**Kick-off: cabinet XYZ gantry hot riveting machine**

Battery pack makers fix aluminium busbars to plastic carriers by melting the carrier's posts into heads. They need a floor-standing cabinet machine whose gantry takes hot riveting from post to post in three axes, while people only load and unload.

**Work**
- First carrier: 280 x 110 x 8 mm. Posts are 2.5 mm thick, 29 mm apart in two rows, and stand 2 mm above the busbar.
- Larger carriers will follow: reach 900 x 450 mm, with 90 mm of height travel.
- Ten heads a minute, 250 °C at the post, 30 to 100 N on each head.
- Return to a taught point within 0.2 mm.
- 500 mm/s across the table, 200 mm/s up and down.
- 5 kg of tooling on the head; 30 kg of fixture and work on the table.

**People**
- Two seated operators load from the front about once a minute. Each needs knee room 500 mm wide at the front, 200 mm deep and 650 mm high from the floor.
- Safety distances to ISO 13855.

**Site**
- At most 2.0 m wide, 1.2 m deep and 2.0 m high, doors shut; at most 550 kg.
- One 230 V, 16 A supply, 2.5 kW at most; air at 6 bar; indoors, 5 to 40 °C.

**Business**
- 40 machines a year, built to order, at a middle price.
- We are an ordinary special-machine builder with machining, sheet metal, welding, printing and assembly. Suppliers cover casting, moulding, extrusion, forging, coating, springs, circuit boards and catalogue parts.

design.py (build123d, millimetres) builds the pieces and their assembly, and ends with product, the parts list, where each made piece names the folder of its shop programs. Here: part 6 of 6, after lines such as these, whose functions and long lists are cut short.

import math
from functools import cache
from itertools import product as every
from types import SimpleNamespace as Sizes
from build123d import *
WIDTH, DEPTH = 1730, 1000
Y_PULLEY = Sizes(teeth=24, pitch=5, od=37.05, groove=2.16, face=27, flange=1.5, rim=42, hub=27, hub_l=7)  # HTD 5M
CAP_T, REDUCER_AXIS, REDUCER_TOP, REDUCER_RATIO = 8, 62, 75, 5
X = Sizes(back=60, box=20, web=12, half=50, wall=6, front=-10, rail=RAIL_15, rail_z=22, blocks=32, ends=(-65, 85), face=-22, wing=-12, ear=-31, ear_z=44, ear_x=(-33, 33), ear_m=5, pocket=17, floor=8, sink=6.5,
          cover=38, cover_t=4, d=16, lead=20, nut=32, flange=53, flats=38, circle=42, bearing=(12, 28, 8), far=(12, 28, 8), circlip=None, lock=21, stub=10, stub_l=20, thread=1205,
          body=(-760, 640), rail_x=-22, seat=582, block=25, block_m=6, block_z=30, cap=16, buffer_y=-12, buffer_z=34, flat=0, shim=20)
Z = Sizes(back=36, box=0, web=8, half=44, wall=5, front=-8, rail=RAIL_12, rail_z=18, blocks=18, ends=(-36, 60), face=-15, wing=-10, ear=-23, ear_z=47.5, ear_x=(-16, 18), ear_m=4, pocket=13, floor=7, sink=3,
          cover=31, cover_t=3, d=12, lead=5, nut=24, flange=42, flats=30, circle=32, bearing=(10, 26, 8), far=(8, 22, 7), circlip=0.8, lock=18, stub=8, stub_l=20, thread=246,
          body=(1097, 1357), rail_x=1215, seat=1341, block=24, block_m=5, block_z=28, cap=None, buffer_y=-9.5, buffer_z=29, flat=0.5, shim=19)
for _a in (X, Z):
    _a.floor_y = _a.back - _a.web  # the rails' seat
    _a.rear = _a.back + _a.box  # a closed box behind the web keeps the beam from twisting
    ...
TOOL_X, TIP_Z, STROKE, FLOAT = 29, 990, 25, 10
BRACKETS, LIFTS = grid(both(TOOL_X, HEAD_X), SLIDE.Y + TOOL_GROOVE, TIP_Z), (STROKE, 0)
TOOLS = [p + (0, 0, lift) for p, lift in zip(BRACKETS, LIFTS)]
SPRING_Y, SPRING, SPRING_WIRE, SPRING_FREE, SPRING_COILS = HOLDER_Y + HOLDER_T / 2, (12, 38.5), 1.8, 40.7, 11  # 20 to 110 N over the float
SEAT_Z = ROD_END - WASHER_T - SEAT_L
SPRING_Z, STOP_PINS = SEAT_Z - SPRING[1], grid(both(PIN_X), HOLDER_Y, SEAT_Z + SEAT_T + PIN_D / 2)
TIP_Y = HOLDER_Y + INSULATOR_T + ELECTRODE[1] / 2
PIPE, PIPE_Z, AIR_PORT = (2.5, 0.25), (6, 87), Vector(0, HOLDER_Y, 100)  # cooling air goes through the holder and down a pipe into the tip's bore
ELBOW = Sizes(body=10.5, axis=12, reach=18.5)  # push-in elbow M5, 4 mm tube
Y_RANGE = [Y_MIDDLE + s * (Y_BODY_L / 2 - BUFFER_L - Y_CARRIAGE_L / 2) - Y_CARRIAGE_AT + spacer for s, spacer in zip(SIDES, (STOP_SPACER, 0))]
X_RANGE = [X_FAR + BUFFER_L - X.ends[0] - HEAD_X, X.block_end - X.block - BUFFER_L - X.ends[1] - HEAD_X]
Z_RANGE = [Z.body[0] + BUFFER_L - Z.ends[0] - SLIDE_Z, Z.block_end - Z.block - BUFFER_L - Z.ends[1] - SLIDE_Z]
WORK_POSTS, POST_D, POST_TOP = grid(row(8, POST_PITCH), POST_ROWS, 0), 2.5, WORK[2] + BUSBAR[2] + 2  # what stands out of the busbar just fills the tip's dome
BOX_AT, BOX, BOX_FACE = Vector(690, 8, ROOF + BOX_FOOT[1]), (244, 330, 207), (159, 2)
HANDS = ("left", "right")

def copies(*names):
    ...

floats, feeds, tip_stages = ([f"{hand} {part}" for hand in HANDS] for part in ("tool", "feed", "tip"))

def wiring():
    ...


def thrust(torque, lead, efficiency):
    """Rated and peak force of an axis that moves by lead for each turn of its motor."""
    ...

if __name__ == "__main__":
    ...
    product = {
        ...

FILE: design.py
        "stops": [
            *[{"joint": joint, "at": at, "between": [f"{joint} carriage-1", f"Buffer-{k}"]} for joint, travel, buffers in (("Y", Y_RANGE, (1, 3)), ("X", X_RANGE, (5, 7)), ("Z", Z_RANGE, (9, 11))) for at, k in zip(travel, buffers)],
            *[{"joint": name, "at": at - lift, "between": [f"Cylinder rod-{k}", f"Tool cylinder-{k}"]} for k, (name, lift) in enumerate(zip(feeds, LIFTS), 1) for at in (0, STROKE)],
            *[{"joint": name, "at": at, "between": [f"Stop pin-{2 * k}", f"{stop}-{k}"]} for k, name in enumerate(floats, 1) for at, stop in ((0, "Spring seat"), (FLOAT, "Large washer M4"))],
        ],
        "couples": [
            {"follows": "cross shaft", "drive": "Y", "ratio": -360 / (Y_PULLEY.teeth * Y_PULLEY.pitch), "between": ["Y pulley-2", "Belt clamp-2"], "belt": "Y belt-2"},
            *[{"follows": f"{hand} idler", "drive": "cross shaft", "between": [f"Idler-{k}", f"Y pulley-{k}"], "belt": f"Y belt-{k}"} for k, hand in enumerate(HANDS, 1)],
            {"follows": "y rotor", "drive": "cross shaft", "ratio": REDUCER_RATIO, "between": ["Reducer input-1", "Reducer output-1"], "unit": True},
            {"follows": "x screw", "drive": "X", "ratio": -360 / X.lead, "between": ["X screw-1", "X nut-1"], "unit": True},
            {"follows": "z screw", "drive": "Z", "ratio": -360 / Z.lead, "between": ["Z screw-1", "Z nut-1"], "unit": True},
            {"follows": "z rotor", "drive": "z screw", "between": ["Motor pulley-1", "Screw pulley-1"], "belt": "Z belt-1"},
        ],
        "springs": [{"copy": f"Tool spring-{k}", "from": [name, tool + (0, SPRING_Y, SPRING_Z)], "to": [feed, tool + (0, SPRING_Y, SEAT_Z)]} for k, (name, feed, tool) in enumerate(zip(floats, feeds, TOOLS), 1)],
        "drives": [
            {"joint": "Y", "by": ["Y motor-1", "Y rotor-1"], **thrust(1.27, Y_PULLEY.teeth * Y_PULLEY.pitch / REDUCER_RATIO, 0.9), "speed": 500},
            {"joint": "X", "by": ["X motor-1", "X rotor-1"], **thrust(1.27, X.lead, 0.9), "speed": 500},
            {"joint": "Z", "by": ["Z motor-1", "Z rotor-1"], **thrust(0.64, Z.lead, 0.88), "speed": 200, "brake": True},
            *[{"joint": name, "by": [f"Tool cylinder-{k}", f"Cylinder rod-{k}"], "rated": 90, "peak": 121, "speed": 200} for k, name in enumerate(feeds, 1)],  # pull and push at 6 bar
        ],
        "tools": [{"on": "Slide plate-1", "at": TOOLS[1] + (0, TIP_Y, 0), "payload_kg": 5}],
        "carries": [{"on": ["Table-1"], "newtons": 300}],
        # Rails: 230 V 16 A from the mains, by breaker, main switch and filter; 24 V 5 A from the power supply; 1.1 V 200 A in pulses from each transformer; 3.3 V 0.5 A on the heater board.
        # Y, X and Z motors (8.4 A peak, 4 x 0.75 mm2) and encoders: one servo drive each, which stays on the mains and keeps its position. Z brake (24 V 0.3 A): the Z drive's brake output, two more cores of its motor cable.
        # Nine axis sensors, two cylinder sensors, pressure switch, three push buttons and the safety relay's state: PLC inputs. Four air valves (0.13 A): PLC outputs; the common of the two feed valves has its 24 V from the safety relay, and without power the tools go up. Touch screen: 24 V and RS-485 at the PLC.
        # Stop button, light curtain, door switches and reset: safety relay. It gives each drive a quick stop at once and safe torque off 60 ms later, cuts off the feed valves, drops both heater contactors and checks their mirror contacts.
        # After loading, the start button clears a broken curtain; the stop button and the doors need the reset. Fans, lamp and heater board: the fused 24 V terminals.
        # Heaters: contactor, cut-out contactor, 4 A breaker, controller's rocker, solid-state relay, transformer (1 A), two 25 mm2 leads 0.5 to 0.7 m long, tip: about 4.7 milliohm in all, 2.6 of them in the tip.
        # Thermocouples: heater board, which fires the relays and reports to the PLC by RS-485. The PLC drops the cut-out contactor above 320 C, if a reading is open or stands still, after 3 s of heat, or if the board is silent.
        # Earth: a lug of its own on electrical plate, base, beam, head, hood and controller. A cable's cores are drawn as one, which ends on one of its terminals
        "cables": wiring(),
        "order": ordered(STAGES),
        "show": [*rivet(WORK_POSTS[0], 1), *rivet(WORK_POSTS[5], 0), *rivet(WORK_POSTS[10], 0, 1), {"move": {"Z": 0, **dict.fromkeys(feeds, 0)}, "seconds": 0.3},
                 {"move": {"X": 600, "Y": 380}, "seconds": 1.3}, {"move": {"X": 0, "Y": 0}, "seconds": 1.3}],
        "spec": {
            "size": [WIDTH, None, BOX_AT.Z + BOX[2]], "volts": 230, "watts": 2500,
            "grams": 450000,
            "hot": {**dict.fromkeys(copies("Tip"), 250), **dict.fromkeys(copies("Pulse transformer"), 70)},
            "flows": [{"of": "air", "bar": 0.5, "in": tool + AIR_PORT - (0, ELBOW.axis, 0), "out": tool + (0, TIP_Y, PIPE_Z[0] + 1), "bore": 1.5} for tool in TOOLS],  # from each elbow to the mouth of its blow pipe
        },
    }
